People who have lost a leg above the knee need a prosthesis that stays comfortable while the limb changes. The limb shrinks over the first years and swells during the day. Clinics want to follow that without making a new socket, and wearers want to tighten the fit themselves. They also need a knee that lets them walk down stairs and won't fold when its battery is empty.

The product is a complete right above-knee prosthesis: an adjustable socket, an electronically controlled knee and a foot. A specialist maker builds it to order and sells it through prosthetic clinics, which fit, align and service it with hand tools.

| Subject | Target or limit |
|---|---|
| Volume | 300 a year |
| Wearer | up to 125 kg; ISO 10328, level P6 |
| Load under the sitting bone | 1,330 N in use, 2,490 N proof |
| Mass, with everything worn | 4.25 kg at most |
| Set at fitting | each side of the socket over a range of 10 mm, in and out; sitting height by 35 mm |
| Girth, set by the wearer | 120 mm in all, with fine steps of 4 mm at most |
| Knee bend | at least 105° |
| Resistance while standing | at least 60 N m at 60° of bend and 60°/s; kept without power |
| One charge | 24 h, with 3 h of walking |
| Width at the knee | 90 mm at most, to pass under trousers |
| Alignment at each joint | ±6° in both directions |
| Must fit | foot size 27; knee centre 450 mm above the floor, barefoot; the trade's four-screw pyramid (25 mm dome radius) and M36 x 1.5 socket thread |
| Surroundings | -10 to 40 °C, rain and sweat |
| Cost | €5,000 to make, €15,000 for all fixed tooling |

The designer's answer:

**What the leg carries**

1. **Loads.** A wearer of 125 kg weighs 1,226 N. At toe-off that acts on the toe pad, 129 mm ahead of the ankle's axis: 158 N m. The seat must bear 2,490 N. For the knee I set 80 N m instead of the 60 asked, because warm oil resists less.

**A socket for a limb that shrinks**

2. **An open frame, not a shell.** If the limb loses 5 mm of radius, its girth drops by 31 mm. A closed shell can't follow and has to be remade. I use four struts on a base plate, a soft brim round their tops, and a cup below that seals the liner.

3. **Two bolts for two movements.** Each strut's bracket has a round hole and, 17 mm further out, a kidney-shaped one. Both lie over one radial slot in the base. The same two M6 bolts lock a 12 mm slide and a ±10° swivel. A separate pivot and slide would need more pieces under the cup. The base is 7075, 5.5 mm thick at its rim and 15 mm at the rear boss, where the M36 thread sits. A slit and a pinch screw lock that thread.

4. **Three blades and one column.** Three struts are solid 7075, 42 x 5 mm, and a clinic can reshape them cold. Carbon blades would be lighter but can't be bent that way. The fourth carries the seat. Free at its top and 292 mm long above its cuff, a 42 x 5 blade (about 600 mm⁴) buckles at π² x 70,000 x 600 / (4 x 292²) = 1.2 kN, below even the load in use. A hollow 6061 section, 42 x 10 mm, has about 2,800 mm⁴ and reaches 5.7 kN.

5. **Seat height.** A slider runs 40 mm on that strut and locks in ribs of 2 mm pitch. The ribs lean 45°, so 2,490 N downward pushes the clamp outward with no more than that, which an M6 screw holds in tension. Across the slider's 4 mm wall the same load would bend that screw's thread with about 780 MPa. The nut's 9 mm shank therefore reaches through the wall into the clamp and takes the bending: 2,490 N x 5.5 mm, or about 260 MPa. The slider's slot is open at the bottom, so that the seat lifts off over the shank. Two pins under the slider's ribs meet the clamp at 40 mm; any higher, its last rib would find no groove. With the clamp out, they let the seat go.

6. **Girth.** One strap with 120 mm of fine steps would need a long belt. A ladder lock therefore takes up 100 mm, and a toothed belt 48 mm in clicks of 3 mm. The lever's arms are 42 and 8.3 mm, so 40 N at its end draws the belt with 200 N.

**A knee that yields but doesn't fold**

7. **Oil, not a motor or air.** A motor that holds the wearer lets go when the cell is empty. At 60° the damper's lever is 23 mm, so 80 N m is 3.5 kN, or 111 bar on a 20 mm bore (314 mm²). Air at that pressure would spring back. Oil only resists.

8. **Damper.** It hangs 25 mm from the knee's axle and stands on a pin in the shin. Its lever is 20 mm straight, 23 mm at 60° and 14 mm at 90°. A relief valve opens at 240 bar: 7.5 kN, or 174 N m at 60° and 188 at most, near 40°. The 8 mm rod displaces 1.95 cm³ over its 39 mm stroke. That moves a floating piston in a 16 mm bore by 9.7 mm; it has 13 mm, and the rest is for hot oil.

9. **Power only to let go.** A needle valve sets stance resistance. A solenoid valve bypasses it for swing, and a spring shuts it. At 16 bar the flow pulls the spool shut with 2 x 0.65 x 1.39 mm² x 1.6 MPa x cos 69° = 1.04 N, and the spring adds about 0.23 N. The coil gives 4.3 N at full lift on its pull-in pulse and 2.5 N on holding current. Three hours of walking take about 390 mAh and the electronics 8 mA x 24 h = 192 mAh, from a 700 mAh cell.

10. **Axle and frame.** At the relief pressure each of the two needle bearings takes about 3.8 kN. With 12 mm to the middle of the frame's ear that bends the 12 mm axle with 46 N m: 270 MPa. It is case-hardened, since the needles run on it. The frame is cast A356-T6; milling its deep hollow from a block would waste most of the metal. Rubber-like bumpers end the travel at 0 and 120°.

11. **Electronics stay in the shin.** Board and cell lie in a sealed bay at the front. Short leads run to two load gauges and the valve coil; the two that leave the bay pass sealing grommets. A ring magnet round the axle shows the angle. No wire enters the socket.

**Foot and alignment**

12. **A bought keel.** Proving a glass-fibre blade of our own for 300 legs costs more than buying one tested for 125 kg. A milled block joins it to the pyramid.

13. **Pyramids.** They are hardened 420 stainless steel, because four M8 set screws press on their faces. Receivers are 7075, to save mass. Four M5 screws draw each pyramid to its host; by estimate the seat stays shut to 190 N m, above the 158 at toe-off. The damper's 188 leaves no room for scatter in preload, and the proof load of 2,490 N on the toe pad, 321 N m, opens it: the screws must be larger, or be shown to bear that.

**Making 300 a year**

- Base, brackets, knee head, damper body, foot block: milled 7075, since 300 sets don't repay moulds or dies.
- Knee frame: investment cast, aged, then milled at its seats and bores.
- Receivers, pins, most valve parts: turned; pins and spool are then ground.
- Seat strut: extruded, then bent to the wearer's contour.
- Covers, cup tray, ratchet body: printed PA12, so their undercuts and snap rings need no tool.
- Cup: formed from 3 mm HDPE; its walls have 4° of draft.
- Brim, straps, sleeves: cut or formed fabric and foam, sewn.
- Bought: keel, liner, buckles, toothed belt, bearings, seals, cell and coil.

**Assembly and service**

1. Bolt pyramid and block to the keel, push it into its shell and add the ankle receiver.
2. Match the spool to its sleeve, weld the valve, build the damper, fill it with oil and set its needle warm.
3. Pin the damper to the knee head, slide both into the frame from behind, and press in axle and lower pin. Fit board, leads and covers.
4. Clamp the struts in their brackets and bolt them to the base. Add cup, brim, seat and straps.
5. Set the knee on the ankle receiver and the socket on the knee, turn the socket on its thread, pinch, align, then tighten everything.

The cell comes out under a hinged lid with the knee bent. The brim comes off for washing once the seat and the brim's two screws are out; its foam gives way round the seat's nut.

**Check against the brief**

The tests and changes still open hold up release. Mass and alignment wait for the buyer, and the model below has no carbon or titanium parts.

- ISO 10328 P6: to be tested. The weak spots are the brackets' feet across their kidney holes, and the base's slot ends, with an estimated 408 MPa there when the relief valve opens. Fatigue at both and the pyramids' screws have to be worked out first; thicker feet and base, and larger screws, are the remedy.
- Seat, 1,330 and 2,490 N: to be tested. The strut buckles at 5.7 kN by calculation; the weak spot is the nut's narrow hold in the strut's outer wall. With the strut's two walls 8.4 mm apart, the outer one takes 2,490 N x 13.9 / 8.4 = 4.1 kN on 9 x 1.6 mm: about 285 MPa, where 6061 yields round a hole at some 380.
- Mass, 4.25 kg: missed, at an estimated 4.88 kg. Aluminium struts and steel pyramids are the price of cold reshaping and hard faces. The three blades weigh 3 x 70 cm³ x 2.8 g/cm³ = 0.59 kg, so carbon alone can't save the 0.63 kg. Question to the buyer: is 4.88 kg acceptable, or should carbon and titanium bring it closer, at more cost and without reshaping?
- Sides 10 mm: met, 12. Sitting height 35 mm: met, 40.
- Girth 120 mm: to be tested. The strap takes up 148, the last 48 in 3 mm clicks, but 120 mm is 19 mm of radius, and how far the brim follows between clamped struts is open. Their bending has yet to be calculated; if it falls short, the wearer must be able to move them.
- Bend 105°: met, 120°.
- Resistance 60 N m: to be tested. The needle is drawn for 80 at 20 °C; I estimate 65 with oil at 70 °C, and 55 with every fit at its loosest, which would miss. So each needle is set with the oil at 70 °C, to at least 60 N m; cold, the knee then resists more.
- Resistance without power: to be tested. The spring shuts the valve, but with only about 0.23 N; if the spool sticks in cold oil, the spring must be stiffer.
- 24 h: 582 of 700 mAh by calculation, with a new, warm cell. At 80% of its capacity, from age or frost, it has 560 and misses: a larger cell is needed, then a test.
- Width 90 mm: met, 80 over the guard.
- Alignment ±6°: met, ±7° fore and aft or sideways, taken singly. Toward a corner of the pyramid the post meets the receiver's bore at about 6.6°, so 6° both ways at once, 8.5° that way, is missed. Question to the buyer: is one at a time enough, or must the receivers' bore grow? With the knee at 120° and the socket tilted fully back, the coil clears the base by only an estimated 1.6 mm, still to be measured with the bumper squeezed.
- Foot size, knee height, pyramid and thread: met, with a 270 mm shell, the axle at 450 mm, a 25 mm dome radius and M36 x 1.5.
- Weather and temperature: to be tested.
- Cost: not costed, and neither is the tooling: the moulds for frame, foot shell and cup and the seat strut's die need quotes against the €15,000. Printed covers, the bought keel and the cast frame serve it.
- Service: the rear struts' inner bolts lie over the knee head, so the socket must come off its pyramid to set them.

design.py (build123d, millimetres) builds the pieces and their assembly, and ends with product, the parts list, where each made piece names the folder of its shop programs. Its other words: bodies: what moves as one, the first standing still; joins: how the copies of a body hold; joints: a tree, each at 0 in the pose drawn; after: joints that move first; holds_by: the pair that keeps a setting, or hand, or load; flexible: thin and springy; stops: copies that meet at the end of a range; loops: pins that close a linkage; springs: their two ends; cables: drawn only; order: each copy with the way it comes from, and how far; show: about six seconds of the product at work; stands: false if it is held, hung or bolted down; mounted: what a wall, door or bench holds; comes_out: pulls right out; flexes: a piece that bends as the hinge; slings: cloth or cord fast to two bodies; bends: pressed aside as the other moves; seat: steadied by a rider; limbs: a latch, tab or flap that bends as part of its piece; carries: the load of its use; yearly: how many are made in a year; spec: the ratings, loads, sizes and flows of such a product; turn: leaves its place by turning; drives: what moves each axis; tools: tool points with their payload. Part 1 of 5:

FILE: design.py
"""Right above-knee prosthesis: adjustable four-strut socket, hydraulic microprocessor knee, blade foot."""
from functools import cache
from itertools import accumulate
from math import acos, atan2, cos, degrees, erf, hypot, radians, sin, sqrt, tan

from build123d import *


# Toes point to -y, the inner side of the leg is +x. Bearings round the socket count from the front toward +x.
LOW = (Align.CENTER, Align.CENTER, Align.MIN)
SIDES = (1, -1)

# ---------------------------------------------------------------- heights of the skeleton
BLOCK_TOP = 167
KNEE_Z = 450
BASE_Z = 513
SOCKET_OFFSET = 34  # the socket's centre lies this far in front of the knee
KNEE_RANGE = 120
TOE_OUT, SOCKET_TURN = 12, -4  # as the fitter has set them against the knee

# ---------------------------------------------------------------- the trade's standard four-screw pyramid and receiver
DOME_R = 25
DOME_SEAT = 8  # from the dome's centre to its seat
DOME_D = 42
PYRAMID_TOP = 36  # from the dome's centre
PYRAMID_D = 20
PYRAMID_HALF = 8.5
PYRAMID_LEAN = 14
FINE, RELIEF = 1.5, 3  # pitch and run-out of the large threads
NECK_R = 3
# A spigot centres each pyramid and a dowel clocks it. Four M5 screws of class 12.9, sunk in the dome, draw it on to its seat with 40 kN,
# which stays shut to 190 N m; a key reaches them as soon as the receiver is lifted off
SPIGOT_D, SPIGOT_L, SPIGOT_PLAY, SPIGOT_ROOM = 18, 2.5, 0.1, 2.8
SEAT_RELIEF = (26, 0.3)  # diameter and depth: the seat bears on its rim
PYRAMID_HOLLOW, HOST_HOLLOW = (14, 11), (15, 11.5)  # diameter and depth
PYRAMID_POCKET, PYRAMID_POCKET_X = (7, 6.5), 14.5  # two, where the seat does least against bending
DRAW_BOLTS = [(x * 12, y * 8.5) for x in SIDES for y in SIDES]
DRAW_D, DRAW_L, DRAW_CORE, DRAW_HOLE, DRAW_BORE, DRAW_GRIP = 5, 14, 4.2, 5.3, 8.8, 3.2
DRAW_FREE, DRAW_TAP, DRAW_DRILL = 2, 12.1, 13.4  # depths in the host
DOWEL, DOWEL_AT, DOWEL_OUT, DOWEL_SEAT, DOWEL_HOLE = (5, 10), -14.5, 4, 4.97, 5.1
RECEIVER_D, RECEIVER_BORE, RECEIVER_MOUTH = 44, 28, 38
RECEIVER_RIM = sqrt(DOME_R**2 - (RECEIVER_MOUTH / 2) ** 2)
SET_SCREW_L, SET_SCREW_AT = 16, 30.5
SET_SCREW_BACK, SET_SCREW_OUT = 1170, 4680  # degrees that free the pyramid for its whole tilt; that take the screw out
ALIGNMENT = 7
TWIST = 3  # play while the set screws are slack; tight, they key the pyramid
ANKLE_L, ANKLE_RECESS = 43, (37, 7)  # diameter and width of the recess between its two rows of screws
ANKLE_SPAN = ANKLE_L + 2 * RECEIVER_RIM  # between the two domes' centres
ADAPTER_BODY, ADAPTER_TOP, ADAPTER_THREAD = 34, 48.5, 36  # standard M36 x 1.5 socket thread
FOOT_DOME_Z = BLOCK_TOP - DOME_SEAT
SHIN_DOME_Z = FOOT_DOME_Z + ANKLE_SPAN

# ---------------------------------------------------------------- foot, size 27
# Rows: distance forward, outer and inner edge, sole, top, widest line, fullness below and above.
SHELL_ROWS = [(-68, -7, 7, 8, 30, 14, 2, 2), (-66, -15, 15, 3, 52, 14, 2.4, 2.4), (-61, -24, 24, 0, 74, 14, 3, 3),
              (-50, -32, 32, -2, 88, 14, 3.6, 4), (-30, -36, 36, -2, 92, 14, 4, 4.5), (0, -37, 37, -2, 92, 14, 4, 4.5),
              (40, -40, 38, -2, 85, 14, 4, 4.2), (80, -44, 42, -2, 69, 14, 4, 3.4), (120, -47, 46, -2, 49, 14, 4, 2.8),
              (150, -45, 47, -2, 36, 14, 4, 2.7), (175, -37, 46, 0, 28, 14, 3.6, 2.7), (192, -18, 42, 3, 24, 14, 3, 2.5),
              (200, 4, 35, 7, 21, 14, 2.4, 2.2), (202, 15, 28, 11, 17, 14, 2, 2)]
SHELL_RIM, SHELL_FLOOR = 68, 6
MOUTH_W, MOUTH_FRONT, MOUTH_REAR, MOUTH_R = 58, -84, 50, 14
TOE_ROOF = 27  # slope of the toe pocket
TOE_GAPS = [(14, -178), (-2, -176), (-16, -172), (-29, -166)]
SOLE_TOE, SOLE_HEEL, SOLE_T, SOLE_TOE_R, HEEL_LIP = -172, MOUTH_REAR, 6, 20, 4
SOLE_TOP = SHELL_FLOOR + SOLE_T
BLADE_W, BLADE_T, BLADE_TIP_T, BLADE_TIP_R, BLADE_TOP_R = 54, 10, 4, 18, 8
BLADE_TOE, BLADE_LIFT, BLADE_BACK, BLADE_TOP = -158, -100, 41, BLOCK_TOP + 14
BLADE_SCALLOP = (60, 6.5)  # diameter and depth; the rear set screw comes out through it
BLADE_ROCKER_R, BLADE_ROCKER, BLADE_TAPER_R, BLADE_TAPER = 190, 25, 215, 3
BLADE_HEEL_R = (BLADE_BACK - BLADE_LIFT - BLADE_ROCKER_R * sin(radians(BLADE_ROCKER))) / (1 - sin(radians(BLADE_ROCKER)))
WEDGE_FRONT, WEDGE_REAR = -28, 22
TOE_PAD_T, FOOT_FLEX = 3, (-4, 8)
BLADE_SEAT = SOLE_TOP + TOE_PAD_T
BLOCK_NOSE, BLOCK_DEEP, BLOCK_LEG, BLOCK_BLEND, BLOCK_ROUND = 15, 42, 20, 16, 2
BOLT_HOLE, BOLT_THREAD_L = 8.5, 14.5
BLOCK_BOLTS = (BLOCK_TOP - 10, BLOCK_TOP - 32)
BLOCK_POCKET_D, BLOCK_POCKET, BLOCK_POCKET_DEEP = 16, (16.5, 21), 33  # two, drilled up the leg
BACKING_T = 3
# Rows as for the shell, of its inside; from the ball of the foot forward it has the shell's own.
SOCK_ROWS = [(-68, -7, 7, 8, 30, 16, 2, 2), (-66, -15, 15, 3, 62, 23, 3, 2.4), (-61, -24, 24, -1, 112, 34, 6, 3.6), (-50, -32, 32, -2, 136, 42, 8, 5.5),
             (-30, -36, 36, -2, 140, 42, 8, 6), (-8, -37, 37, -2, 132, 40, 8, 5), (6, -37, 37, -2, 114, 34, 7.5, 4.2), (22, -38, 37, -2, 96, 26, 6.5, 4),
             (45, -40, 38, -2, 84, 19, 5, 4)]
SOCK_T, SOCK_GRIP, SOCK_SAG = 1.2, 0.3, (60, 115, 20)  # from one height to the other, it leans out by so much
SOCK_HEM, SOCK_WELT = [(-40, 118), (0, 119), (30, 113), (80, 98)], (0.8, 7)  # the welt is doubled over along its edge

# ---------------------------------------------------------------- knee frame and covers
FRAME_BOTTOM = SHIN_DOME_Z - DOME_SEAT
# Rows: height, half width, front, rear, fullness in front and behind.
FRAME_ROWS = [(215, 26, -26, 26, 2, 2), (240, 26, -26.5, 26, 2, 2), (265, 26.5, -28, 28, 2.1, 2.4), (298, 28, -31, 31, 2.2, 3),
              (325, 31, -34, 34, 2.4, 3.5), (355, 34, -38, 36, 2.6, 4), (385, 35.5, -39, 38, 2.8, 4), (420, 34.5, -39, 38, 3.3, 4),
              (472, 34, -39, 38, 3.5, 4)]
# Rows of the hollow, which opens to the rear: height, half width, front, fullness
HOLLOW_ROWS = [(240, 20, -21, 2), (265, 20.5, -23, 2.1), (298, 22, -26, 2.2), (325, 26.5, -30.4, 2.4), (355, 30.5, -34.5, 2.6),
               (374, 31.3, -34.5, 2.9), (390, 31, -24, 4), (412, 31, -23.8, 4), (425, 29.5, -23.5, 4), (436, 23, -23, 4)]
# The walls run on round the foot and sweep into it without a corner: their rear edges take the pull at toe-off.
FRAME_BACK = [(27, 241), (20.5, 246), (18.3, 257), (18.5, 275), (21, 305), (23, 350), (23, 400), (19, 445), (12, 462), (-4, 466), (-27, 462)]
WINDOW_TOP, WINDOW_BOTTOM, WINDOW_W, WINDOW_FOOT_W = 365, 282, 34, 21
FRAME_FOOT_R, FRAME_TAPER = 24, 27
FOOT_ROOM, FOOT_ROOM_Z, FOOT_ROOM_R = (30, 20.5), 252.75, 8  # between the foot and the ridges of the lower pin
# A milled land inside each wall, far from every screw and pin, carries a load gauge
LAND_BOTTOM, LAND_TOP, LAND_FRONT, LAND_R = 308, 336, -10, 8
GAUGE, GAUGE_Y, GAUGE_Z = (28, 8), 4.5, 321
FORK_HALF, FORK_CAST, FORK_FLOOR, FORK_FRONT = 24.55, 24.1, 420, -24  # milled behind the shelf, as cast in front of it
SHELF_Y, SHELF_BOTTOM, SHELF_TOP = -14.5, 417, 433  # carries the flexion bumper
BAY_Y = -27  # floor of the electronics bay
BAY_EDGE = [(40, 470), (36, 440), (29, 410), (20, 391), (0, 384)]
LEDGE_HALF, LEDGE_Y, LEDGE_BOTTOM, LEDGE_TOP = 26, -34, 443.5, 456  # carries the extension bumper
BUMPER, FLEXION_BUMPER = (46, 8.5, 3), (46, 13, 3)
BUMPER_Y = -29.25
AXLE_D, AXLE_HALF = 12, 30
PIN_D, PIN_HALF, PIN_Y, PIN_Z = 8, 23, 2, 270
AXLE_GROUND, PIN_GROUND = AXLE_D - 0.005, PIN_D - 0.02  # h5 for the needles, f7 for the bushes
AXLE_SEAT_D, PIN_SEAT_D = AXLE_D - 0.03, PIN_D - 0.05  # press fits
AXLE_TAP, PIN_TAP = (5, 4.2, 11), (4, 3.3, 9)  # thread, drill, depth
EYE_W, EYE_PLAY = 14, 0.3
RIDGE_TOP, CALF_POST_Y = PIN_Z + 7, 17.5  # two ridges carry the lower pin and, behind it, the calf cover
WIRE_HOLE, WIRE_HOLE_D, GROMMET_WALL, LEAD_D = (9, 396), 7, 3, 2  # one round, jacketed lead through each grommet
CALF_TOP, CALF_T, CALF_SCREW_X, CALF_SEAT_D = 296, 2.5, 12.5, 8.5
COVER_GAP = 0.3
# Rows of the guard, whose side panels swell from the frame: height, half width, front, rear, fullness in front and behind.
GUARD_ROWS = [(215, 28.3, -28.3, 28.3, 2, 2), (240, 28.3, -28.8, 28.3, 2, 2), (265, 28.8, -30.5, 30.3, 2.1, 2.4), (298, 30.6, -34, 33.5, 2.2, 3),
              (325, 34, -37.2, 37, 2.4, 3.3), (355, 38.2, -41.3, 39, 2.55, 3.3), (385, 40, -42.2, 41, 2.8, 3.3), (420, 38, -42, 41, 3.2, 3.6),
              (445, 36.6, -41.5, 41, 3.4, 3.9), (472, 36.3, -41, 41, 3.5, 4)]
GUARD_EDGE = [(-34, 340), (-26, 338), (-18, 335.5), (-9.5, 339), (-5, 353), (-12, 372), (-20, 388), (-21, 412), (-18, 436), (-25, 445)]
GUARD_BACK = [(13, 452), (15, 400), (13, 340), (11, 296), (11, 260), (13, 220)]
GUARD_CATCH, GUARD_EYE = 0.7, 4.6  # a ring round each hole snaps into the counterbore of the axle or the lower pin
AXLE_BORE, PIN_BORE = 16, 10
# The cap's skin covers the frame's front, down to the guard. A V-shaped shield swells from it.
CAP_TOP, CAP_BOTTOM, CAP_SKIN = 462, 328, 1.6
SHIELD_ROWS = [(380, 1, 2.8), (400, 5, 2.9), (420, 8, 3.1), (446, 10.4, 3.2), (CAP_TOP, 9, 3.2)]  # height, rise, fullness
SHIELD_TIP, SHIELD_SLOPE, SHIELD_CURVE, SHIELD_FLANK = 393, 0.65, 0.032, 4.2  # the middle of its flank
CAP_SCREW_Y, CAP_SCREW_Z, CAP_SCREW_SEAT = -31, 448, 29
BAY_SCREW, BAY_SCREW_SEAT, BAY_SCREW_PILOT = (18, 398), -24, 2.4  # two screws draw the cap on to its gasket from inside
GASKET_T, GASKET_GAP = 1.5, 1  # free and squeezed
GASKET_EDGE = [(30, 443), (28.7, 418), (25, 406), (18.5, 392.5), (9, 386.5)]
# The sealed room inside the gasket: the board, the cell's lead at one side, and the two leads to the grommets.
BAY_ROOM = [(21, 439.7), (21, 428), (25.3, 428), (25.3, 417), (21, 411), (21, 403.3), (14, 403.3), (14, 394), (11.5, 391.3),
            (-11.5, 391.3), (-14, 394), (-14, 403.3), (-21, 403.3), (-21, 439.7)]
LID_HALF, LID_T, LID_FRONT, CAP_ROUND = 25, 3, -46.3, 1.5
LID_UNDER = CAP_TOP - LID_T + 1
# With the knee bent, a finger under its tongue lifts the lid on its hinge; the knob on its sprung tab snaps into the hole in the cap's front
LID_HINGE, LID_HEEL, LID_KNUCKLE, LID_PIN, LID_OPEN = (-22.5, 459.8), -18.8, (2.5, -42.5, -37.1), (2, 10), 97  # the knuckle's radius, front and back
LID_TONGUE, LID_TONGUE_Y, LID_SCOOP = (29, 6, 1.5), -37.5, 6
LATCH_HALF, LATCH_T, LATCH_END, LATCH_ROOM, LATCH_Z, LATCH_HOLE, LATCH_KNOB, LATCH_BEND = 8, 1.7, 440.5, 1.4, 444, 4, 0.8, 4
LID_CORD, LID_GROOVE, LID_GROOVE_W, LID_RING_Z = 1.5, 1.15, 2, LID_UNDER - 1.8  # its O-ring
CELL, CELL_Y, CELL_Z, CELL_PLAY, CELL_KEY = (30, 6, 42), -38.8, 414, 0.3, 3  # one edge is chamfered, so that it fits one way only
CONTACTS, CONTACTS_X = (9, 4, 4), 8  # spring pins under the cell
BOARD, BOARD_Z, BOARD_LIFT = (40, 35, 1.6), 421.5, 1.5
BOARD_HOLES, BOARD_BOSS = [(-16.5, -14), (16.5, 14)], (7, -20)  # blind, in bosses that stand into the hollow: diameter and end
BOARD_TAP, BOARD_DRILL = 5.2, 6.2
PLUG_Y = BAY_Y - BOARD_LIFT - BOARD[2] - 1.5

HEAD_HALF, HEAD_TOP, HEAD_FRONT = 23.5, 22, -22
HEAD_HUB_R = -SHELF_Y - FLEXION_BUMPER[2]
NOSE_R, NOSE_ROUND, HEEL_L, HEEL_TOP = 33.5, 8, 33, 28  # the flat under the heel meets the flexion bumper
# The damper's lever is 20 at 0, 23 at 60 and 14 at 90 degrees; its dead centre lies just past the stop.
LUG_R, LUG_ANGLE, LUG_SLOT_Y, LUG_SLOT_R, UPPER_PIN_L = 25, 31, 10, 1.5, 40
LUG_Y, LUG_UP = LUG_R * cos(radians(LUG_ANGLE)), LUG_R * sin(radians(LUG_ANGLE))
NEEDLE_BEARING_BORE = AXLE_D  # HK1210
NEEDLE_BEARING_OD = 16
NEEDLE_BEARING_L = 10
NEEDLE_BEARING_NEEDLE = 1.5
NEEDLE_BEARING_N = 22
NEEDLE_BEARING_WALL = 0.5
NEEDLE_SEAT_D = NEEDLE_BEARING_OD - 0.03  # press fit, R6
BEARING_SEAL_L = 3
BEARING_SEAL_X = HEAD_HALF - 0.2 - BEARING_SEAL_L
NEEDLE_BEARING_X = BEARING_SEAL_X - 0.1 - NEEDLE_BEARING_L
THRUST_T = 1
MAGNET = (12.6, 15.9, 18)  # a ring round the axle, between the bearings
SOCKET_DOME_Z = KNEE_Z + HEAD_TOP - DOME_SEAT
DAMPER_L = hypot(LUG_Y - PIN_Y, KNEE_Z + LUG_UP - PIN_Z)
DAMPER_LEAN = degrees(atan2(LUG_Y - PIN_Y, KNEE_Z + LUG_UP - PIN_Z))
# Down the damper from its upper pin:
BARREL_TOP, BARREL_END, BARREL_HALF, BARREL_ROUND = 24, 137, 14, 12
SHOULDER = (22, 28.5)  # it slopes, to clear the head's hub and heel
# The bore has three steps: reservoir, the bulkhead's seat, and the working cylinder.
RESERVOIR_D, BULKHEAD_D, BORE_D = 16, 19, 20
RESERVOIR_TOP, BULKHEAD_TOP, BORE_TOP = 27, 59, 65
BORE_STEPS, REAM_STOCK, REAM_SHORT = [(BORE_D, BORE_TOP), (BULKHEAD_D, BULKHEAD_TOP), (RESERVOIR_D, RESERVOIR_TOP)], 0.3, 0.6
RIB_TOP, RIB_WAIST, RIB_END, RIB_Y, RIB_HALF = 50, 84, 126, 28, 6.5
VALVE_X, GALLERY_Y, VALVE_BORE, VALVE_FLOOR = 8, 20, 6, 19.5
VALVE_THREAD, VALVE_PITCH, VALVE_THREAD_L, VALVE_CORE_L = 8, 0.5, 9.5, 10.3
VALVE_CORE = VALVE_THREAD - VALVE_PITCH
SWING_OUTLET, NEEDLE_SEAT, CROSS_AT = 5.3, 3, 77
HIGH_PORT, RESERVOIR_PORT, ROD_PORT = 67, 57, 115.6
SWING_HEX, SWING_FLANGE, SWING_COIL = (7, 3.3), (10, 0.8), (11, 16)  # a socket screws the cartridge in; its coil is slid on afterwards
COIL_TOP = SWING_HEX[1] + SWING_COIL[1]
# Heights from the face that the cartridge sits on. The spring holds the spool over four ports in the sleeve; the coil lifts it against spring and flow.
# The spool is hollow, so that the oil's static pressure doesn't push it either way. Open, it passes 2.6 l/min at 10 bar, and 3.3 at the swing's peak of 16.
SLEEVE_TIP, SLEEVE_LAND, SLEEVE_THREAD_END, SLEEVE_RELIEF, SWING_RING, SWING_GROOVE = -23.5, -14.8, -8, (7.2, 1.6), -12.8, (4.3, 1.3)
OUTLET_RING, OUTLET_GROOVE = -21.5, (4.1, 1.2)  # an O-ring on the sleeve's nose parts the working oil from the outlet
SWING_PORT_D, SWING_PORT, SPOOL_LAP, SPOOL_LIFT = 1.3, RIB_TOP - HIGH_PORT, 0.1, 0.5
SPOOL_BORE, SPOOL_D, SPOOL_HOLE, SPOOL_GRIP = 2.5, 2.49, 1, 3.5  # each spool is ground to suit its sleeve, within 0.002
TUBE_D, TUBE_BORE, TUBE_FOOT, TUBE_TOP = 5.3, 4.5, 1, 12
ARMATURE_D, ARMATURE_BORE, ARMATURE_L, SHIM_D, SHIM_T = 4.2, 2.47, 8, 4.4, 0.1
ARMATURE_STOP = (3, 5.2, 0.5)  # bore, outside and thickness of the brass ring on which the armature rests
SLEEVE_FLOOR = TUBE_FOOT - ARMATURE_STOP[2]
SHIM_AT = TUBE_FOOT + ARMATURE_L + SPOOL_LIFT
POLE_FACE, POLE_SHOULDER, POLE_STUD, POLE_TOP = SHIM_AT + SHIM_T, COIL_TOP - 1, 3, COIL_TOP + 3
SPOOL_END, SPOOL_TOP = SWING_PORT - SWING_PORT_D / 2 - SPOOL_LAP, TUBE_FOOT + SPOOL_GRIP
SPOOL_SPRING, SPOOL_WIRE, POLE_RELIEF = 2.2, 0.2, (2.3, 1.5)
PASSAGE_D, PORT_DEPTH, PLUG_D, PLUG_L, FILL_D, FILL_TAP, FILL_SEAL = 3.3, 24, 4, 4, 4, 6.2, (4.5, 7, 1)
RESERVOIR_NOSE, RESERVOIR_HALF = 2, 11  # the barrel is slimmer round its low-pressure end
EXTENSION_STEPS, EXTENSION_THREAD_L = [(VALVE_CORE, 9.7), (5, 14.5), (2.5, 19)], 5.5  # the piston runs over its port in the last 6 degrees
AIR_PORT, AIR_PORT_DEPTH = (-5, 32), 12
FLOAT_TOP, FLOAT_L, PISTON_TOP, PISTON_L = 45, 8, 107, 10
FLOAT_TRAVEL = 13  # 9.7 for the oil that the rod displaces, the rest for hot oil
PISTON_PLAY, FLOAT_PLAY = 0.08, 0.15  # the acetal piston grows more with heat than its bore
CHECK_THREAD, CHECK_L = 10, 10
PISTON_GROOVE = (15.1, 2.2)  # for glide ring 20 x 15.1 x 2.2
GLAND_THREAD, GLAND_THREAD_L, GLAND_L, GLAND_FLANGE = 24, 9, 18, 3
GLAND_CORE_L = GLAND_THREAD_L + 2.5
LEAD_INS = [(BORE_D, 0.6, BARREL_END - GLAND_CORE_L), (RESERVOIR_D, 0.4, BULKHEAD_TOP)]  # bore, width and place of the 30 degree cones for the seals
GLAND_D, GLAND_RELIEF, GLAND_GROOVE = 27, 2.5, GLAND_L - 4.4
GLAND_KEY = (10, 2.5, 1.5)  # radius, diameter and depth of two holes for a pin spanner
GROOVE_DEEP, GROOVE_W, BACK_UP_T = 1.7, 2.7, 1  # for a cord of 2, and in the gland a back-up ring behind it
GROOVE_D, FLOAT_GROOVE = BORE_D - 2 * GROOVE_DEEP, (RESERVOIR_D - 2 * GROOVE_DEEP, GROOVE_W)
SEAL_D, SEAL_ROOM, SEAL_GROOVE, SEAL_LIP_D = 14, 5, 4.2, 13  # for rod seal 8 x 14 x 4
# The needle's ground nose fills its reamed seat, and the oil passes a V-notch in it: a short, sharp orifice, which hardly minds the oil's warmth.
# As drawn it gives 80 N m at 60 degrees a second with VG 15 oil at 20 C, and each is set with the oil at 70 C; a turn makes the notch 0.08 deeper or shallower at the seat's edge.
NOTCH_DEEP, NOTCH_SLOPE, NEEDLE_RANGE, NEEDLE_KEY = 0.27, 1 / 6, (-630, 450), (3, 3)
SEAT_EDGE = -VALVE_FLOOR - 0.3 * (VALVE_BORE - NEEDLE_SEAT)
NOSE_D, NOSE_ROOT, NOSE_TIP = NEEDLE_SEAT - 0.01, SEAT_EDGE + 2.2, SEAT_EDGE - 3.2
LOCK_SCREW, LOCK_AT = (3, 5), -3  # it bears on the needle's neck, whose shoulder meets it at full opening
NEEDLE_NECK, NEEDLE_THREAD_END, NEEDLE_RING, NEEDLE_ROOT = 6.4, -8.6, -13.3, 3.6
NEEDLE_SHOULDER = LOCK_AT - LOCK_SCREW[0] / 2 - NEEDLE_RANGE[1] / 360 * VALVE_PITCH
EYE_R, NECK_HALF, NECK_BLEND, ROD_D, ROD_EYE_L, BUSH_D, BUSH_L = 8.5, 6.5, 5.5, 8, 14, 10, 12
ROD_GUIDE, ROD_STUD, ROD_RELIEF = ROD_D + 0.05, 8, 2
ROD_L = DAMPER_L - ROD_EYE_L - PISTON_TOP - PISTON_L

# ---------------------------------------------------------------- socket base; heights from its top face
BASE_R, BASE_FLAT, BASE_T, BASE_CORNER = 59, 57, 5.5, 21
BASE_REACH = (BASE_FLAT - BASE_CORNER) * sqrt(2) + BASE_CORNER  # its round front corners lie under the cuffs
BASE_CONE = 7.5  # the underside is a shallow cone: the plate thickens from its rim to where the struts' moments meet
BOSS_T = BASE_Z - SOCKET_DOME_Z - ADAPTER_BODY
BOSS_MARGIN, BOSS_FLANK, BOSS_BLEND = 9, 45, 3
TAB_HALF, TAB_END, PINCH_Y, SLIT = 14, 63, 56.5, 2
PINCH_D, PINCH_HOLE, PINCH_CORE, PINCH_SEAT = 6, 6.6, 5, 11
BASE_HOLE, BASE_HOLE_D = (38, -4), 2.5
STRUT_BEARINGS = {"front inner": 52, "front outer": -52, "rear outer": -128, "seat": 128}
PIVOT_R, BOLT_PITCH, SLIDE, SWIVEL = 21, 17, (0, 12), 10
SLOT_W, SLOT_SEAT_W, SLOT_SEAT = 6.4, 12.6, 5.4
CUP_SCREW_SEAT = 9

# ---------------------------------------------------------------- brackets, struts, sleeves
FOOT_T, FOOT_NOSE_R, NUT_PLATE_T, NUT_PLATE_W = 7, 8, 5, 11
FOOT_WAIST, FOOT_BLEND = (42, 12.5), 15  # the foot stays slim as far as its outer bolt
CUFF_HALF, CUFF_POCKET_HALF, CUFF_WALL, CUFF_H, CUFF_INSIDE, CUFF_LEAN = 27, 22, 3, 20.5, 59, 10
CUFF_SCREW_D, CUFF_HOLE, CUFF_ROUND = 5, 5.3, 1.5
CUFF_SCREWS = [(-13.5, 6), (0, 14), (13.5, 6)]  # angle across the cuff, height above its floor
CLAD_T, CLAD_ARC = 4, 37
STRUT_FOOT = (71, 7.5)
STRUT_CURVE, STRUT_HALF, STRUT_T, STRUT_EDGE, STRUT_TOP, STRUT_CORNER = 70, 21, 5, 2, 336, 4.5
# The seat's strut, behind the limb, bears the wearer's weight as a column: it is thicker, with three cells and a cap
SEAT_STRUT_T, STRUT_WALL, STRUT_WEB, STRUT_WEB_T = 10, 1.6, 6, 1.2
STRUT_CAP, STRUT_PLUG = 5, 8
STRUT_END = STRUT_TOP - STRUT_CAP
STRUT_RUN = [25, (200, 14.5), 25, (600, -8.5), 33, (300, 4)]  # straights, and bends toward the limb, up to the upright top
SLEEVE_HALF, SLEEVE_SKIN, SLEEVE_PAD, SLEEVE_SHOULDER = 26, 2, 3, 7
SLEEVE_TOP, SEAT_SLEEVE_TOP = 260, 237
PAD_TOP, SEAT_PAD_TOP = 278, 311  # on the limb's side the padding runs on up to the brim's pockets, and under the seat's skirt

# ---------------------------------------------------------------- cup and liner
CUP_BOTTOM, CUP_TOP, CUP_R, CUP_DRAFT, CUP_CORNER, CUP_T = 14, 52, 57, 4, 6, 2.1  # formed from 3 sheet
CUP_NUT_D, CUP_FLANGE_D, CUP_HOLE, CUP_NUT_THREAD_L = 12, 30, 12.5, 11
CUP_FLANGE_T, CUP_GASKET, CUP_GASKET_GAP = 3, (12, 24, 1.5), 1.25  # the nut's flange squeezes a rubber washer on to the cup's floor
CUP_NUT_TOP = CUP_BOTTOM + CUP_T + CUP_GASKET_GAP + CUP_FLANGE_T
TRAY_R, TRAY_RIM, TRAY_BOTTOM, TRAY_TOP = 54.5, 2.5, FOOT_T + 0.5, 16
TRAY_HUB, TRAY_SPOKE, TRAY_NOTCH = 20, 5, (NUT_PLATE_W + 2, 13.5)  # the nut plates slide under its notches
VALVE_BEARING, VALVE_H, VALVE_STEM, VALVE_HOLE = 90, 27, 8, 8.2
VALVE_FLAT_TOP, VALVE_LEAN = 38, 9  # a flat is formed in the cup for the valve's O-ring and nut
VALVE_CORD, VALVE_GROOVE, VALVE_NUT = 1.5, (11.8, 1.05), (11, 2.5)
LINER_TOP, LINER_T = 188, 3
LINER_SEALS, LINER_SEAL = (40, 44.5, 49), 1.5  # its three sealing beads, above the valve's flat
LINER_SIDE = [(59, 53), (60, 59), (57.5, 72), (56.5, 100), (56.5, 140), (59, LINER_TOP)]

# ---------------------------------------------------------------- seat
SLIDER_IN, SLIDER_WALL, SLIDER_HALF, SLIDER_BOTTOM, SLIDER_TOP, SLIDER_BEVEL = 68, 4, 25, 252, 344, 3.5
STEM_HALF, STEM_TOP, STEM_SCREW, STEM_THREAD_L = 14, 352, 8, 9
CHANNEL_HALF, CHANNEL_END, CHANNEL_PLAY = STRUT_HALF + 0.8, STRUT_TOP + 0.8, 0.06
SEAT_TRAVEL, SEAT_SCREW_H, SEAT_NUT_D, SEAT_NUT_L = 40, 320, 9, 16.3
RIB_PITCH, RIB_DEPTH = 2, 0.8
CLAMP = (5, 34, 18)
CLAMP_LIFT = 1.5
# Two pins in the slider meet the clamp's underside with the seat at its highest
SEAT_STOP, SEAT_STOP_OUT, SEAT_STOP_BORE, SEAT_STOP_Y = (2, 6), 2.5, 1.97, 12
SEAT_STOP_Z = SEAT_SCREW_H - SEAT_TRAVEL - CLAMP[2] / 2 - 0.25 - SEAT_STOP[0] / 2
SEAT_PLATE, SEAT_X = (26, 60, 3), 73  # the seat stands over the middle of the strut's section
SEAT_HALF, SEAT_TOP, SEAT_IN, SEAT_OUT, SKIRT_T, SKIRT_BOTTOM, SKIRT_PLAY = 34, 379, 55, 90, 10, 270, 0.3
SKIRT_GROOVE = SLEEVE_HALF + SKIRT_PLAY

# ---------------------------------------------------------------- brim
WING_R, WING_T, LINING_T, SKIN_T = 80.5, 4.5, 4, 2  # wing and hip pad are each a foam lining under a fabric skin
HIP_R = WING_R + WING_T + SKIN_T
HIP_FACE = HIP_R + LINING_T + SKIN_T
POCKET_T, POCKET_BOTTOM, POCKET_TOP, ROOF_HALF = 3, 279, STRUT_TOP, 28  # each pocket's roof rests on its strut
POCKET_ARC, POCKET_BEND, POCKET_FLAP = 17, 4.5, 4
WING_POCKET, HIP_POCKET = (WING_R, 48), (HIP_R, 80)  # the lining's radius, and the slope of the pocket's sides
# A screw and a flanged bush fix the hip pad to the front outer strut, and the wing to the front inner one
BRIM_SCREW_D, BRIM_SCREW_H, BRIM_BUSH_D, BRIM_FLANGE = 4, 265, 8, (12, 1.2)
NOTCH_BOTTOM = SLIDER_BOTTOM - 2
# Rows: bearing, lower edge, upper edge.
WING_ROWS = [(-20, 263, 390), (0, 263, 390), (30, 263, 378), (60, 255, 358), (84, 252, 343), (110, 238, 336), (156, 238, 342), (184, 252, 362), (200, 256, 362)]
HIP_ROWS = [(-165, 250, 368), (-145, 243, 408), (-115, 239, 434), (-80, 237, 443), (-50, 237, 443), (-25, 237, 432), (-12, 240, 420),
            (-3, 251, 410), (3, 268, 402), (8, 294, 394)]
HIP_STIFFENER, STIFFENER_T = (-150, -20, 250, 355), 1  # bearing from and to, lower and upper edge
SEAT_NOTCH, LINING_NOTCH = 28, 16  # degrees to each side; the linings are left out behind two of the struts
WING_CORNER, HIP_CORNER, STITCH_IN, STITCH = 15, 25, 6, 0.3  # the seam round the hip pad's edge
WEB_T, WEB_W, ANCHOR_W, STRAP_H, STRAP_R = 1.5, 50, 25, 317, 95
# The hip strap is cut broad in front, where it pulls on the wing.
STRAP_ROWS = [(-164, 292, 342), (-62, 292, 342), (-42, 288, 364), (-27, 286, 377), (-3, 290, 366), (20, 298, 345), (39, 303, 330)]
STRAP_ENDS = (-162, 37)
ANCHOR_END = -203
BAND_H, BAND_ARC, BAND_LAP, BAND_BEND = 291, 41, 15, 10  # it carries the brim's pull across the notch, and leaves the seat's slider room
FRONT_KEEPER, REAR_KEEPER = (-51, 327, 82), (-150, STRAP_H, WEB_W + 1)  # bearing, height and span
KEEPER_W, KEEPER_T, KEEPER_SEAMS = 30, 1, (2.5, 5.5)  # two rows of stitches at each end
FRONT_BEARING, FRONT_R, FRONT_H, FRONT_SLOPE = -10, 97.5, 383, 39  # under the upper buckle's middle bar
FRONT_RUN = [36, (20, 60), 30]  # seen from above, to the lower buckle
BAR_D, BAR_PITCH, BUCKLE_NOSE, BUCKLE_SIDE, BUCKLE_WAY, PINCH = 7, 17, 13, 3.5, WEB_W + 1.5, 0.3
LOOP_SLOPE, LOOP_KINK, LOOP_TAIL, LOOP_GAP = 60, 2.5, 8, 0.1
# Each front buckle hangs on a tab, which is looped round its rear bar, bar-tacked, and sewn to the hip pad, or through the seat band to the wing
TAB_REACH, TAB_DIPS, TAB_LAP, HIP_TAB_DROP, WING_TAB_DROP = 29, (62, 44), 15, 36, 30  # its end is cut on the slant, along the brim's edge
LOCK_L, LOCK_W, LOCK_END, LOCK_BAR, LOCK_CORNER = 30, 58, 6, 7, 2.2
LOCK_LEVELS = (-1.8, PINCH, 6.6)  # from the strap's inner face: underside, top of the middle bar, top
LOCK_BEARING, COARSE = -70, 60  # 100 mm of strap
RATCHET_BEARING, RATCHET_ARC, FINE_RANGE = -91.9, (-31, 12), 27  # 48 mm of belt
BELT_R, BELT_T, BELT_HALF, TOOTH_HALF, TOOTH_H, CLICK = STRAP_R + LOCK_LEVELS[2], 2.5, 10, 7, 1.2, 3
RATCHET_FLOOR, RATCHET_HALF, BELT_PLAY = 2, 13, 0.3
ANCHOR_R = BELT_R - BELT_PLAY - RATCHET_FLOOR - WEB_T
PAWL_PIVOT, PAWL_CATCH, PAWL_LIFT = (109.5, 4), -4, 9
PAWL_PIN, PAWL_BORE, PAWL_BEARING = (3, 24), 2.97, 3.1  # the pins are pressed into pawl and lever, and turn in the body
PAWL_WINDOW, LEVER_WINDOW = (-9, 5.5), (-25, -16)
SPRING_Y, SPRING_FROM, SPRING_TO, SPRING_D, SPRING_WIRE, SPRING_SEAT = 15.5, 106, 113.5, 6, 0.7, 6.6
# Lifting the lever draws the belt in by a click, at 5 to 1. On its way back its pin rides up two slanted slots, and its tooth over the belt's.
LEVER_R, LEVER_ANGLE, LEVER_L, LEVER_HUB, LEVER_FORK = 112.6, -20, 42, 4.2, 2.5
LEVER_TOOTH, LEVER_REST, LEVER_STROKE, LEVER_RISE, LEVER_SLANT = 8.3, 34, 55, 1.6, -45
COIL_R, COIL_WIRE, COIL_L = 2.4, 0.6, 4.2  # the lever's spring
STITCH_HOLES, STITCH_HOLE, STITCH_ROWS = (-23, -20.5, -18, -6, -3, 0, 3), 1.5, 5  # angles, diameter, distance from the middle


# ================================================================ helpers
def polar(r, angle):
    return r * cos(radians(angle)), r * sin(radians(angle))


def block(x0, x1, y0, y1, z0, z1):
    return Solid.make_box(abs(x1 - x0), abs(y1 - y0), abs(z1 - z0), Plane((min(x0, x1), min(y0, y1), min(z0, z1))))


def rod(d, start, way, length):
    return Solid.make_cylinder(d / 2, length, Plane(start, z_dir=way))


def turned(*profile):
    """A round piece from its half section (radius, height)."""
    with BuildPart() as piece:
        with BuildSketch(Plane.XZ):
            Polygon(*profile, align=None)
        revolve(axis=Axis.Z)
    return piece.part


def ring(bore, outside, height, z=0):
    return turned((bore / 2, z), (outside / 2, z), (outside / 2, z + height), (bore / 2, z + height))


def drilled(*steps):
    """A blind hole down from z = 0, in steps of (diameter, depth) that each end in the drill's point."""
    profile = [(0, 0), (steps[0][0] / 2, 0)]
    for (d, depth), (inner, _) in zip(steps, [*steps[1:], (0, 0)]):
        profile += [(d / 2, -depth), (inner / 2, -depth - 0.3 * (d - inner))]
    return turned(*profile)


def eased(rows, count, weight=1):
    """Rows at even steps on curves through the given ones, which never overshoot them."""
    pairs = list(zip(rows, rows[1:]))
    steps = [hypot(b[0] - a[0], weight * max(abs(v - u) for u, v in zip(a[1:5], b[1:5]))) for a, b in pairs]
    rates = [[(v - u) / step for u, v in zip(a, b)] for (a, b), step in zip(pairs, steps)]
    slopes = [rates[0], *([2 * p * q / (p + q) if p * q > 0 else 0 for p, q in zip(a, b)] for a, b in zip(rates, rates[1:])), rates[-1]]
    starts, out = [0, *accumulate(steps)], []
    for i in range(count):
        s = starts[-1] * i / (count - 1)
        k = max(n for n in range(len(steps)) if starts[n] <= s)
        t, step = (s - starts[k]) / steps[k], steps[k]
        out.append([(1 + 2 * t) * (1 - t) ** 2 * a + t * t * (3 - 2 * t) * b + step * t * (1 - t) * ((1 - t) * p - t * q)
                    for a, b, p, q in zip(rows[k], rows[k + 1], slopes[k], slopes[k + 1])])
    return out


def oval_point(angle, u0, u1, v0, v1, mid, n0, n1):
    """A point of an oval that is widest at mid; fullness 2 is an ellipse, 4 a soft square."""
    c, s = polar(1, angle)
    n, reach = (n1, v1 - mid) if s > 0 else (n0, mid - v0)
    k = (abs(c) ** n + abs(s) ** n) ** (-1 / n)
    return (u0 + u1) / 2 + (u1 - u0) / 2 * c * k, mid + reach * s * k


def oval_loft(rows, count, plane=Plane.XY, seam=90, shaped=Vector):
    """A body through ovals; a function may shift their points."""
    def section(at, *oval):
        points = [shaped(plane.from_local_coords((*oval_point(seam + 10 * i, *oval), at))) for i in range(36)]
        return Wire([Edge.make_spline(points, periodic=True, parameters=list(range(37)))])
    return Solid.make_loft([section(*row) for row in eased(rows, count)])


def channel_loft(rows, count, mid, back):
    """Half ovals (height, half width, front, fullness) whose sides run straight on to the back."""
    def section(z, half, front, n):
        points = [(*oval_point(180 + 10 * i, -half, half, front, mid, mid, n, n), z) for i in range(19)]
        nose = Edge.make_spline(points, [(0, front - mid, 0), (0, mid - front, 0)], parameters=list(range(19)))
        corners = [points[-1], (half, back, z), (-half, back, z), points[0]]
        return Wire([nose, *(Edge.make_line(a, b) for a, b in zip(corners, corners[1:]))])
    return Solid.make_loft([section(*row) for row in eased(rows, count, 0)])


def run_edges(start, heading, run):
    """A flat path of straights (length) and tangent bends (radius, degrees to the left)."""
    at, edges = Vector(*start), []
    for step in run:
        if isinstance(step, tuple):
            radius, turn = step
            side = 90 if turn > 0 else -90
            centre = at + Vector(*polar(radius, heading + side))
            middle, end = (centre + Vector(*polar(radius, heading - side + turn * k)) for k in (0.5, 1))
            edges.append(Edge.make_three_point_arc(at, middle, end))
            heading += turn
        else:
            end = at + Vector(*polar(step, heading))
            edges.append(Edge.make_line(at, end))
        at = end
    return edges

def webbing(start, heading, run, thickness, width):
    """A strap on edge, whose middle follows the run."""
    def face_of(offset):
        shifted = [(s[0] - offset * (1 if s[1] > 0 else -1), s[1]) if isinstance(s, tuple) else s for s in run]
        return run_edges(Vector(*start) + Vector(*polar(offset, heading + 90)), heading, shifted)
    left, right = face_of(thickness / 2), face_of(-thickness / 2)
    ends = [Edge.make_line(left[0] @ 0, right[0] @ 0), Edge.make_line(left[-1] @ 1, right[-1] @ 1)]
    with BuildPart() as strap:
        extrude(Face(Wire(left + right + ends)), width / 2, both=True)
    return strap.part


def rolled(rows, radius, thickness, count, weight=0):
    """A panel wrapped round the z axis, from rows of bearing, lower edge and upper edge."""
    def section(bearing, low, high):
        inner, outer = polar(radius, bearing - 90), polar(radius + thickness, bearing - 90)
        return Wire.make_polygon([(*inner, low), (*outer, low), (*outer, high), (*inner, high)])
    return Solid.make_loft([section(*row) for row in eased(rows, count, weight)])


def sector(r0, r1, z0, z1, a0, a1):
    with BuildPart() as piece:
        with BuildSketch(Plane.XZ.rotated((0, 0, a0))):
            Polygon((r0, z0), (r1, z0), (r1, z1), (r0, z1), align=None)
        revolve(axis=Axis.Z, revolution_arc=a1 - a0)
    return piece.part


# ================================================================ standard parts
def screw(d, length, head_d, head_h, key, style="cap"):
    """Hexagon socket screw; the origin lies under the head, the shank points to -z."""
    top = {"cap": [(head_d / 2, 0), (head_d / 2, 0.9 * head_h), (0.45 * head_d, head_h), (0, head_h)],
           "button": [(head_d / 2, 0), (head_d / 2, 0.15 * head_h), (0.44 * head_d, 0.45 * head_h), (0.34 * head_d, 0.78 * head_h), (0.22 * head_d, head_h), (0, head_h)],
           "sunk": [(head_d / 2, 0), (0, 0)], "set": [(0, 0)]}[style]
    neck = (d / 2, (d - head_d) / 2 if style == "sunk" else 0)
    with BuildPart() as piece:
        add(turned((0, -length), (d / 2 - min(0.12 * d, 0.6), -length), (d / 2, min(0.12 * d, 0.6) - length), neck, *top))
        with BuildSketch(Plane.XY.offset(head_h)):
            RegularPolygon(key / 2, 6, major_radius=False)
        extrude(amount=-0.5 * d, mode=Mode.SUBTRACT)
    return piece.part


def o_ring(bore, cord):
    with BuildPart() as piece:
        Torus((bore + cord) / 2, cord / 2)
    return piece.part


def dowel(d, length):
    return turned((0, 0), (0.4 * d, 0), (d / 2, d / 10), (d / 2, length - d / 10), (0.4 * d, length), (0, length))


def tapping_screw(d, length, head_d, head_h):
    return turned((0, -length), (0.1 * d, -length), (d / 2, 0.8 * d - length), (d / 2, 0), (head_d / 2, 0), (head_d / 2, 0.58 * head_h), (head_d / 3, head_h), (0, head_h))


def make_grommet():
    wall, seat, flange, bore = GROMMET_WALL, WIRE_HOLE_D / 2 + 0.3, WIRE_HOLE_D / 2 + 1, LEAD_D / 2 - 0.1  # free: it grips hole and lead
    return turned((bore, 1), (flange - 0.4, 1), (flange, 0), (seat, 0), (seat, -wall), (flange, -wall), (flange - 0.8, -wall - 1), (bore, -wall - 1))


def make_bearing_seal():
    bore, outside = NEEDLE_BEARING_BORE / 2 - 0.2, NEEDLE_BEARING_OD / 2 + 0.1  # free: lip and jacket are squeezed as fitted
    return turned((outside, 0), (outside, BEARING_SEAL_L), (bore, BEARING_SEAL_L), (bore, BEARING_SEAL_L - 0.6), (bore + 1, 1.2), (bore + 1, 0))


def make_needle_bearing_cup():
    with BuildPart() as cup:
        Cylinder(NEEDLE_BEARING_OD / 2, NEEDLE_BEARING_L)
        fillet(cup.edges().filter_by(GeomType.CIRCLE), 0.8 * NEEDLE_BEARING_WALL)  # drawn and rolled over
        Cylinder(NEEDLE_BEARING_OD / 2 - NEEDLE_BEARING_WALL, NEEDLE_BEARING_L - 2 * NEEDLE_BEARING_WALL, mode=Mode.SUBTRACT)
        Cylinder(NEEDLE_BEARING_BORE / 2 + 0.2 * NEEDLE_BEARING_NEEDLE, NEEDLE_BEARING_L, mode=Mode.SUBTRACT)  # the lips keep the cage in
    return Pos(0, 0, NEEDLE_BEARING_L / 2) * cup.part


def make_needle_bearing_needles():
    middle, room = (NEEDLE_BEARING_BORE + NEEDLE_BEARING_NEEDLE) / 2, NEEDLE_BEARING_L - 2 * NEEDLE_BEARING_WALL
    with BuildPart() as needles:
        Cylinder(middle + 0.25 * NEEDLE_BEARING_NEEDLE, room - 0.2)  # the cage
        Cylinder(middle - 0.2 * NEEDLE_BEARING_NEEDLE, room, mode=Mode.SUBTRACT)
        with PolarLocations(middle, NEEDLE_BEARING_N):
            Cylinder(NEEDLE_BEARING_NEEDLE / 2 - 0.01, room - 0.4 * NEEDLE_BEARING_NEEDLE - 0.6)
    return Pos(0, 0, NEEDLE_BEARING_L / 2) * needles.part


def make_rod_seal():
    return turned((4.15, 0), (6.85, 0), (7, 3.3), (6.6, 4), (6.1, 4), (5.5, 2.2), (4.9, 4), (4.4, 4), (4, 3.3))


def make_wiper():
    return turned((4, 0), (4.6, 0), (7.05, 0.6), (7.05, 3), (4.4, 3))


def make_port_plug():
    """A ball expander as set: its sleeve is spread into the hole."""
    sleeve = PLUG_D / 2 + 0.045
    with BuildPart() as plug:
        add(turned((0, -PLUG_L), (sleeve - 0.3, -PLUG_L), (sleeve, 0.3 - PLUG_L), (sleeve, 0), (1.4, 0), (1.4, -1.7), (0, -1.7)))
        with Locations((0, 0, -1.8)):
            Sphere(1.5)
    return plug.part


def make_extension_valve():
    (_, core), (seat, floor), _ = EXTENSION_STEPS
    with BuildPart() as valve:
        add(turned((0, 0.5 - floor), (seat / 2 - 0.4, 0.5 - floor), (seat / 2 - 0.03, 1.2 - floor), (seat / 2 - 0.03, -core), (2.8, 0.5 - core),
                   (2.8, -5), (VALVE_THREAD / 2, -5), (VALVE_THREAD / 2, 0), (5, 0), (5, 2.5), (4.5, 3), (0, 3)))
        with BuildSketch(Plane.XY.offset(3)):
            RegularPolygon(NEEDLE_KEY[0] / 2, 6, major_radius=False)
        extrude(amount=-NEEDLE_KEY[1], mode=Mode.SUBTRACT)
    return valve.part


def make_check_valve():
    length, thread = BORE_TOP - BULKHEAD_TOP, CHECK_THREAD / 2
    return turned((0, 1), (2.6, 1), (2.6, 0), (thread, 0), (thread, length), (4, length), (4, CHECK_L), (1.8, CHECK_L), (1.8, CHECK_L - 1), (0, CHECK_L - 1))


def make_cell_contacts():
    w, t, h = CONTACTS
    with BuildPart() as contacts:
        Box(w, t, h - 1, align=LOW)
        with GridLocations(2.5, 0, 3, 1):
            Cylinder(0.5, h, align=LOW)
    return contacts.part


def make_air_valve():
    return turned((0.8, -4), (2.5, -4), (2.5, 0), (3.5, 0), (3.5, 2), (3, 2.5), (0.8, 2.5))


def make_suction_valve():
    stem, end, (groove, deep), head = VALVE_STEM / 2, -CUP_T - VALVE_NUT[1] - 0.5, VALVE_GROOVE, 10
    with BuildPart() as valve:
        add(turned((1.5, end), (stem - 0.4, end), (stem, end + 0.4), (stem, deep), (groove / 2, deep), (groove / 2, 0), (7, 0), (7, 2.5), (stem, 2.5),
                   (stem, 18.5), (head, 18.5), (head, 24), (1.5, 24)))
        fillet(valve.edges().group_by(Axis.Z)[-1].sort_by(SortBy.LENGTH)[-1], 2)
    return valve.part


def thin_nut(d, across, height):
    with BuildPart() as nut:
        with BuildSketch():
            RegularPolygon(across / 2, 6, major_radius=False)
            Circle(d / 2, mode=Mode.SUBTRACT)
        extrude(amount=height)
    return nut.part


def cell_plan(grow=0):
    with BuildSketch() as plan:
        Rectangle(CELL[0] + 2 * grow, CELL[1] + 2 * grow)
        key, *corners = plan.vertices().sort_by_distance((-CELL[0], -CELL[1]))
        chamfer(key, CELL_KEY)
        fillet([plan.vertices().sort_by_distance(corner)[0] for corner in corners], 1.5)
    return plan.sketch


def make_cell():
    with BuildPart() as cell:
        extrude(cell_plan(), CELL[2])
    return cell.part


def make_gauge():
    with BuildPart() as gauge:
        Box(GAUGE[1], GAUGE[0], 0.8, align=LOW)
        Box(4, 7, 2.5, align=LOW)
    return gauge.part


# ================================================================ pyramids and receivers
def set_screw_places():
    """The four set screws of a receiver, about its dome's centre, each with its tip on a face of the pyramid."""
    tip = PYRAMID_HALF - (PYRAMID_TOP - SET_SCREW_AT) * tan(radians(PYRAMID_LEAN))
    return [Rot(0, 0, turn) * Pos(tip, 0, SET_SCREW_AT) * Rot(0, 90 + PYRAMID_LEAN, 0) * Pos(0, 0, SET_SCREW_L) for turn in (0, 90, 180, 270)]


def dome_height(d):
    return sqrt(DOME_R**2 - (d / 2) ** 2)


def pyramid_blank():
    end, spigot = DOME_SEAT - SPIGOT_L, (SPIGOT_D - SPIGOT_PLAY) / 2
    with BuildPart() as blank:
        with BuildSketch(Plane.XZ):
            with BuildLine():
                rim = Polyline((0, end), (spigot - 0.5, end), (spigot, end + 0.5), (spigot, DOME_SEAT), (DOME_D / 2, DOME_SEAT), (DOME_D / 2, dome_height(DOME_D)))
                dome = RadiusArc(rim @ 1, (PYRAMID_D / 2, dome_height(PYRAMID_D)), -DOME_R)
                Polyline(dome @ 1, (PYRAMID_D / 2, PYRAMID_TOP - 0.5), (PYRAMID_D / 2 - 0.5, PYRAMID_TOP), (0, PYRAMID_TOP), (0, end))
            make_face()
        revolve(axis=Axis.Z)
    return blank.part


def pyramid_face():
    """What is cut from one side of the post: the leaning face, and the radius at its neck."""
    root = dome_height(PYRAMID_D)
    neck = PYRAMID_HALF - (PYRAMID_TOP - root) * tan(radians(PYRAMID_LEAN))
    with BuildSketch() as cut:
        Polygon((neck, root), (PYRAMID_D, root), (PYRAMID_D, PYRAMID_TOP), (PYRAMID_HALF, PYRAMID_TOP), align=None)
        fillet(cut.vertices().sort_by(Axis.X)[0], NECK_R)
    return cut.sketch


def make_pyramid():
    # the pyramids are hardened stainless steel and the receivers 7075
    with BuildPart() as pyramid:
        add(pyramid_blank())
        for turn in (0, 90, 180, 270):
            extrude(Plane.XZ.rotated((0, 0, turn)) * pyramid_face(), PYRAMID_D, both=True, mode=Mode.SUBTRACT)
        for at, step in (((0, 0, DOME_SEAT - SPIGOT_L), PYRAMID_HOLLOW), ((0, DOWEL_AT, DOME_SEAT), (DOWEL_HOLE, DOWEL_OUT + 0.5)),
                         *(((side * PYRAMID_POCKET_X, 0, DOME_SEAT), PYRAMID_POCKET) for side in SIDES)):
            add(Pos(at) * Rot(180, 0, 0) * drilled(step), mode=Mode.SUBTRACT)
        for d, z in ((DRAW_HOLE, DOME_SEAT), (DRAW_BORE, DOME_SEAT + DRAW_GRIP)):
            add([rod(d, (x, y, z), (0, 0, 1), DOME_R) for x, y in DRAW_BOLTS], mode=Mode.SUBTRACT)
    return pyramid.part


def set_screw_holes():
    return [place * rod(8, (0, 0, -12), (0, 0, 1), 16) for place in set_screw_places()]


ANKLE_FLIP = Pos(0, 0, ANKLE_SPAN) * Rot(180, 0, 0)


def ankle_blank():
    r, mouth = RECEIVER_D / 2, RECEIVER_MOUTH / 2
    low, high = RECEIVER_RIM, RECEIVER_RIM + ANKLE_L
    with BuildPart() as blank:
        add(turned((RECEIVER_BORE / 2, low), (mouth + 1, low), (r, low + 4), (r, high - 4), (mouth + 1, high), (RECEIVER_BORE / 2, high)))
        with Locations((0, 0, 0), (0, 0, ANKLE_SPAN)):
            Sphere(DOME_R, mode=Mode.SUBTRACT)
    return blank.part


def make_ankle_adapter():
    with BuildPart() as adapter:
        add(ankle_blank())
        with Locations((0, 0, ANKLE_SPAN / 2)):
            Cylinder(ANKLE_RECESS[0] / 2, ANKLE_RECESS[1], mode=Mode.SUBTRACT)
        add(set_screw_holes() + [ANKLE_FLIP * hole for hole in set_screw_holes()], mode=Mode.SUBTRACT)
    return adapter.part


def adapter_blank():
    r, thread, bore = RECEIVER_D / 2, ADAPTER_THREAD / 2, RECEIVER_BORE / 2
    with BuildPart() as blank:
        add(turned((bore, RECEIVER_RIM), (RECEIVER_MOUTH / 2 + 1, RECEIVER_RIM), (r, RECEIVER_RIM + 4), (r, ADAPTER_BODY), (thread - 1, ADAPTER_BODY),
                   (thread - 1, ADAPTER_BODY + RELIEF), (thread, ADAPTER_BODY + RELIEF), (thread, ADAPTER_TOP - 1), (thread - 1, ADAPTER_TOP),
                   (bore - 1, ADAPTER_TOP), (bore - 1, PYRAMID_TOP + 3), (bore, PYRAMID_TOP + 2)))
        Sphere(DOME_R, mode=Mode.SUBTRACT)
    return blank.part


def make_socket_adapter():
    with BuildPart() as adapter:
        add(adapter_blank())
        add(set_screw_holes(), mode=Mode.SUBTRACT)
    return adapter.part


def pyramid_seat(place):
    """Recess, tapped holes and dowel hole under a pyramid; the place is the middle of its seat, z outward."""
    down = (0, 0, -1)
    tapped = [drilled((DRAW_CORE, DRAW_DRILL)), rod(DRAW_D, (0, 0, 0), down, DRAW_TAP), rod(DRAW_HOLE, (0, 0, 0), down, DRAW_FREE)]
    return [place * hole for hole in (*(rod(d, (0, 0, 0), down, depth) for d, depth in (SEAT_RELIEF, (SPIGOT_D, SPIGOT_ROOM))),
                                      *(Pos(x, y) * step for x, y in DRAW_BOLTS for step in tapped), Pos(0, DOWEL_AT, 0) * drilled((DOWEL_SEAT, DOWEL[1] - DOWEL_OUT + 1)))]


# ================================================================ foot
@cache
def shell_outside():
    with BuildPart() as shell:
        add(oval_loft(SHELL_ROWS, 36, Plane.XZ, -90))
        add(block(-60, 60, -210, 80, SOCK_T - SOCK_GRIP, SHELL_RIM), mode=Mode.INTERSECT)
        for x, root in TOE_GAPS:
            with BuildSketch():
                SlotCenterPoint((x, root - 20), (x, root), 2.5)
            extrude(amount=SHELL_RIM, mode=Mode.SUBTRACT)
    return shell.part


def mouth_plan(z, short=0):
    with BuildSketch(Plane.XY.offset(z)) as plan:
        with Locations((0, (MOUTH_FRONT + MOUTH_REAR - short) / 2)):
            Rectangle(MOUTH_W, MOUTH_REAR - short - MOUTH_FRONT)
        fillet(plan.vertices().group_by(Axis.Y)[-1], MOUTH_R)
    return plan.sketch


def shell_mouth(height):
    """A lip round the heel lies over the sole's bevel; the keel is pushed down over its ramp."""
    under = HEEL_LIP / tan(radians(TOE_ROOF))  # its underside leans as the core draws
    ramp, lip = 2 * HEEL_LIP, SHELL_FLOOR + under + 1
    with BuildPart() as mouth:
        extrude(mouth_plan(SHELL_FLOOR, HEEL_LIP), height)
        extrude(mouth_plan(SHELL_FLOOR + under, HEEL_LIP), hypot(HEEL_LIP, under), dir=(0, HEEL_LIP, -under))
        extrude(mouth_plan(lip, HEEL_LIP), hypot(HEEL_LIP, ramp), dir=(0, HEEL_LIP, ramp))
        extrude(mouth_plan(lip + ramp), SHELL_FLOOR + height - lip - ramp)
    return mouth.part


def toe_pocket(length):
    tip = SOLE_TOE - 1 - (SOLE_T + 0.5) / tan(radians(TOE_ROOF))
    with BuildPart() as pocket:
        with BuildSketch(Plane.XY.offset(SHELL_FLOOR)) as plan:
            with Locations((0, (tip + MOUTH_FRONT) / 2)):
                Rectangle(MOUTH_W, MOUTH_FRONT - tip)
            fillet(plan.vertices().group_by(Axis.Y)[0], SOLE_TOE_R)
        extrude(amount=length, dir=(0, *polar(1, TOE_ROOF)))
        add(block(-40, 40, tip - 1, SOLE_TOE, 0, 30), mode=Mode.SUBTRACT)
    return pocket.part


def make_foot_shell():
    with BuildPart() as shell:
        add(shell_outside())
        add(shell_mouth(SHELL_RIM), mode=Mode.SUBTRACT)
        add(toe_pocket(120), mode=Mode.SUBTRACT)
    return shell.part


# Sole, blade, toe pad and heel wedge are one bought keel of moulded glass-fibre epoxy, bonded and fatigue-tested by its maker.
def make_sole_blade():
    with BuildPart() as sole:
        with BuildSketch(Plane.XY.offset(SHELL_FLOOR)) as plan:
            with Locations((0, (SOLE_TOE + SOLE_HEEL) / 2)):
                Rectangle(MOUTH_W, SOLE_HEEL - SOLE_TOE)
            fillet(plan.vertices().group_by(Axis.Y)[0], SOLE_TOE_R)
            fillet(plan.vertices().group_by(Axis.Y)[-1], MOUTH_R)
        extrude(amount=SOLE_T)
        extrude(plan.sketch, 2 * SOLE_T, dir=(0, *polar(1, 90 + TOE_ROOF)), mode=Mode.INTERSECT)  # bevelled for the shell's lip
    return sole.part


def blade_underside():
    return run_edges((BLADE_TOE, BLADE_SEAT), 0, [BLADE_LIFT - BLADE_TOE, (BLADE_ROCKER_R, BLADE_ROCKER), (BLADE_HEEL_R, 90 - BLADE_ROCKER)])


def blade_plan(rear):
    with BuildSketch() as plan:
        with Locations((0, (BLADE_TOE + rear) / 2)):
            Rectangle(BLADE_W, rear - BLADE_TOE)
        fillet(plan.vertices().group_by(Axis.Y)[0], BLADE_TIP_R)
    return plan.sketch
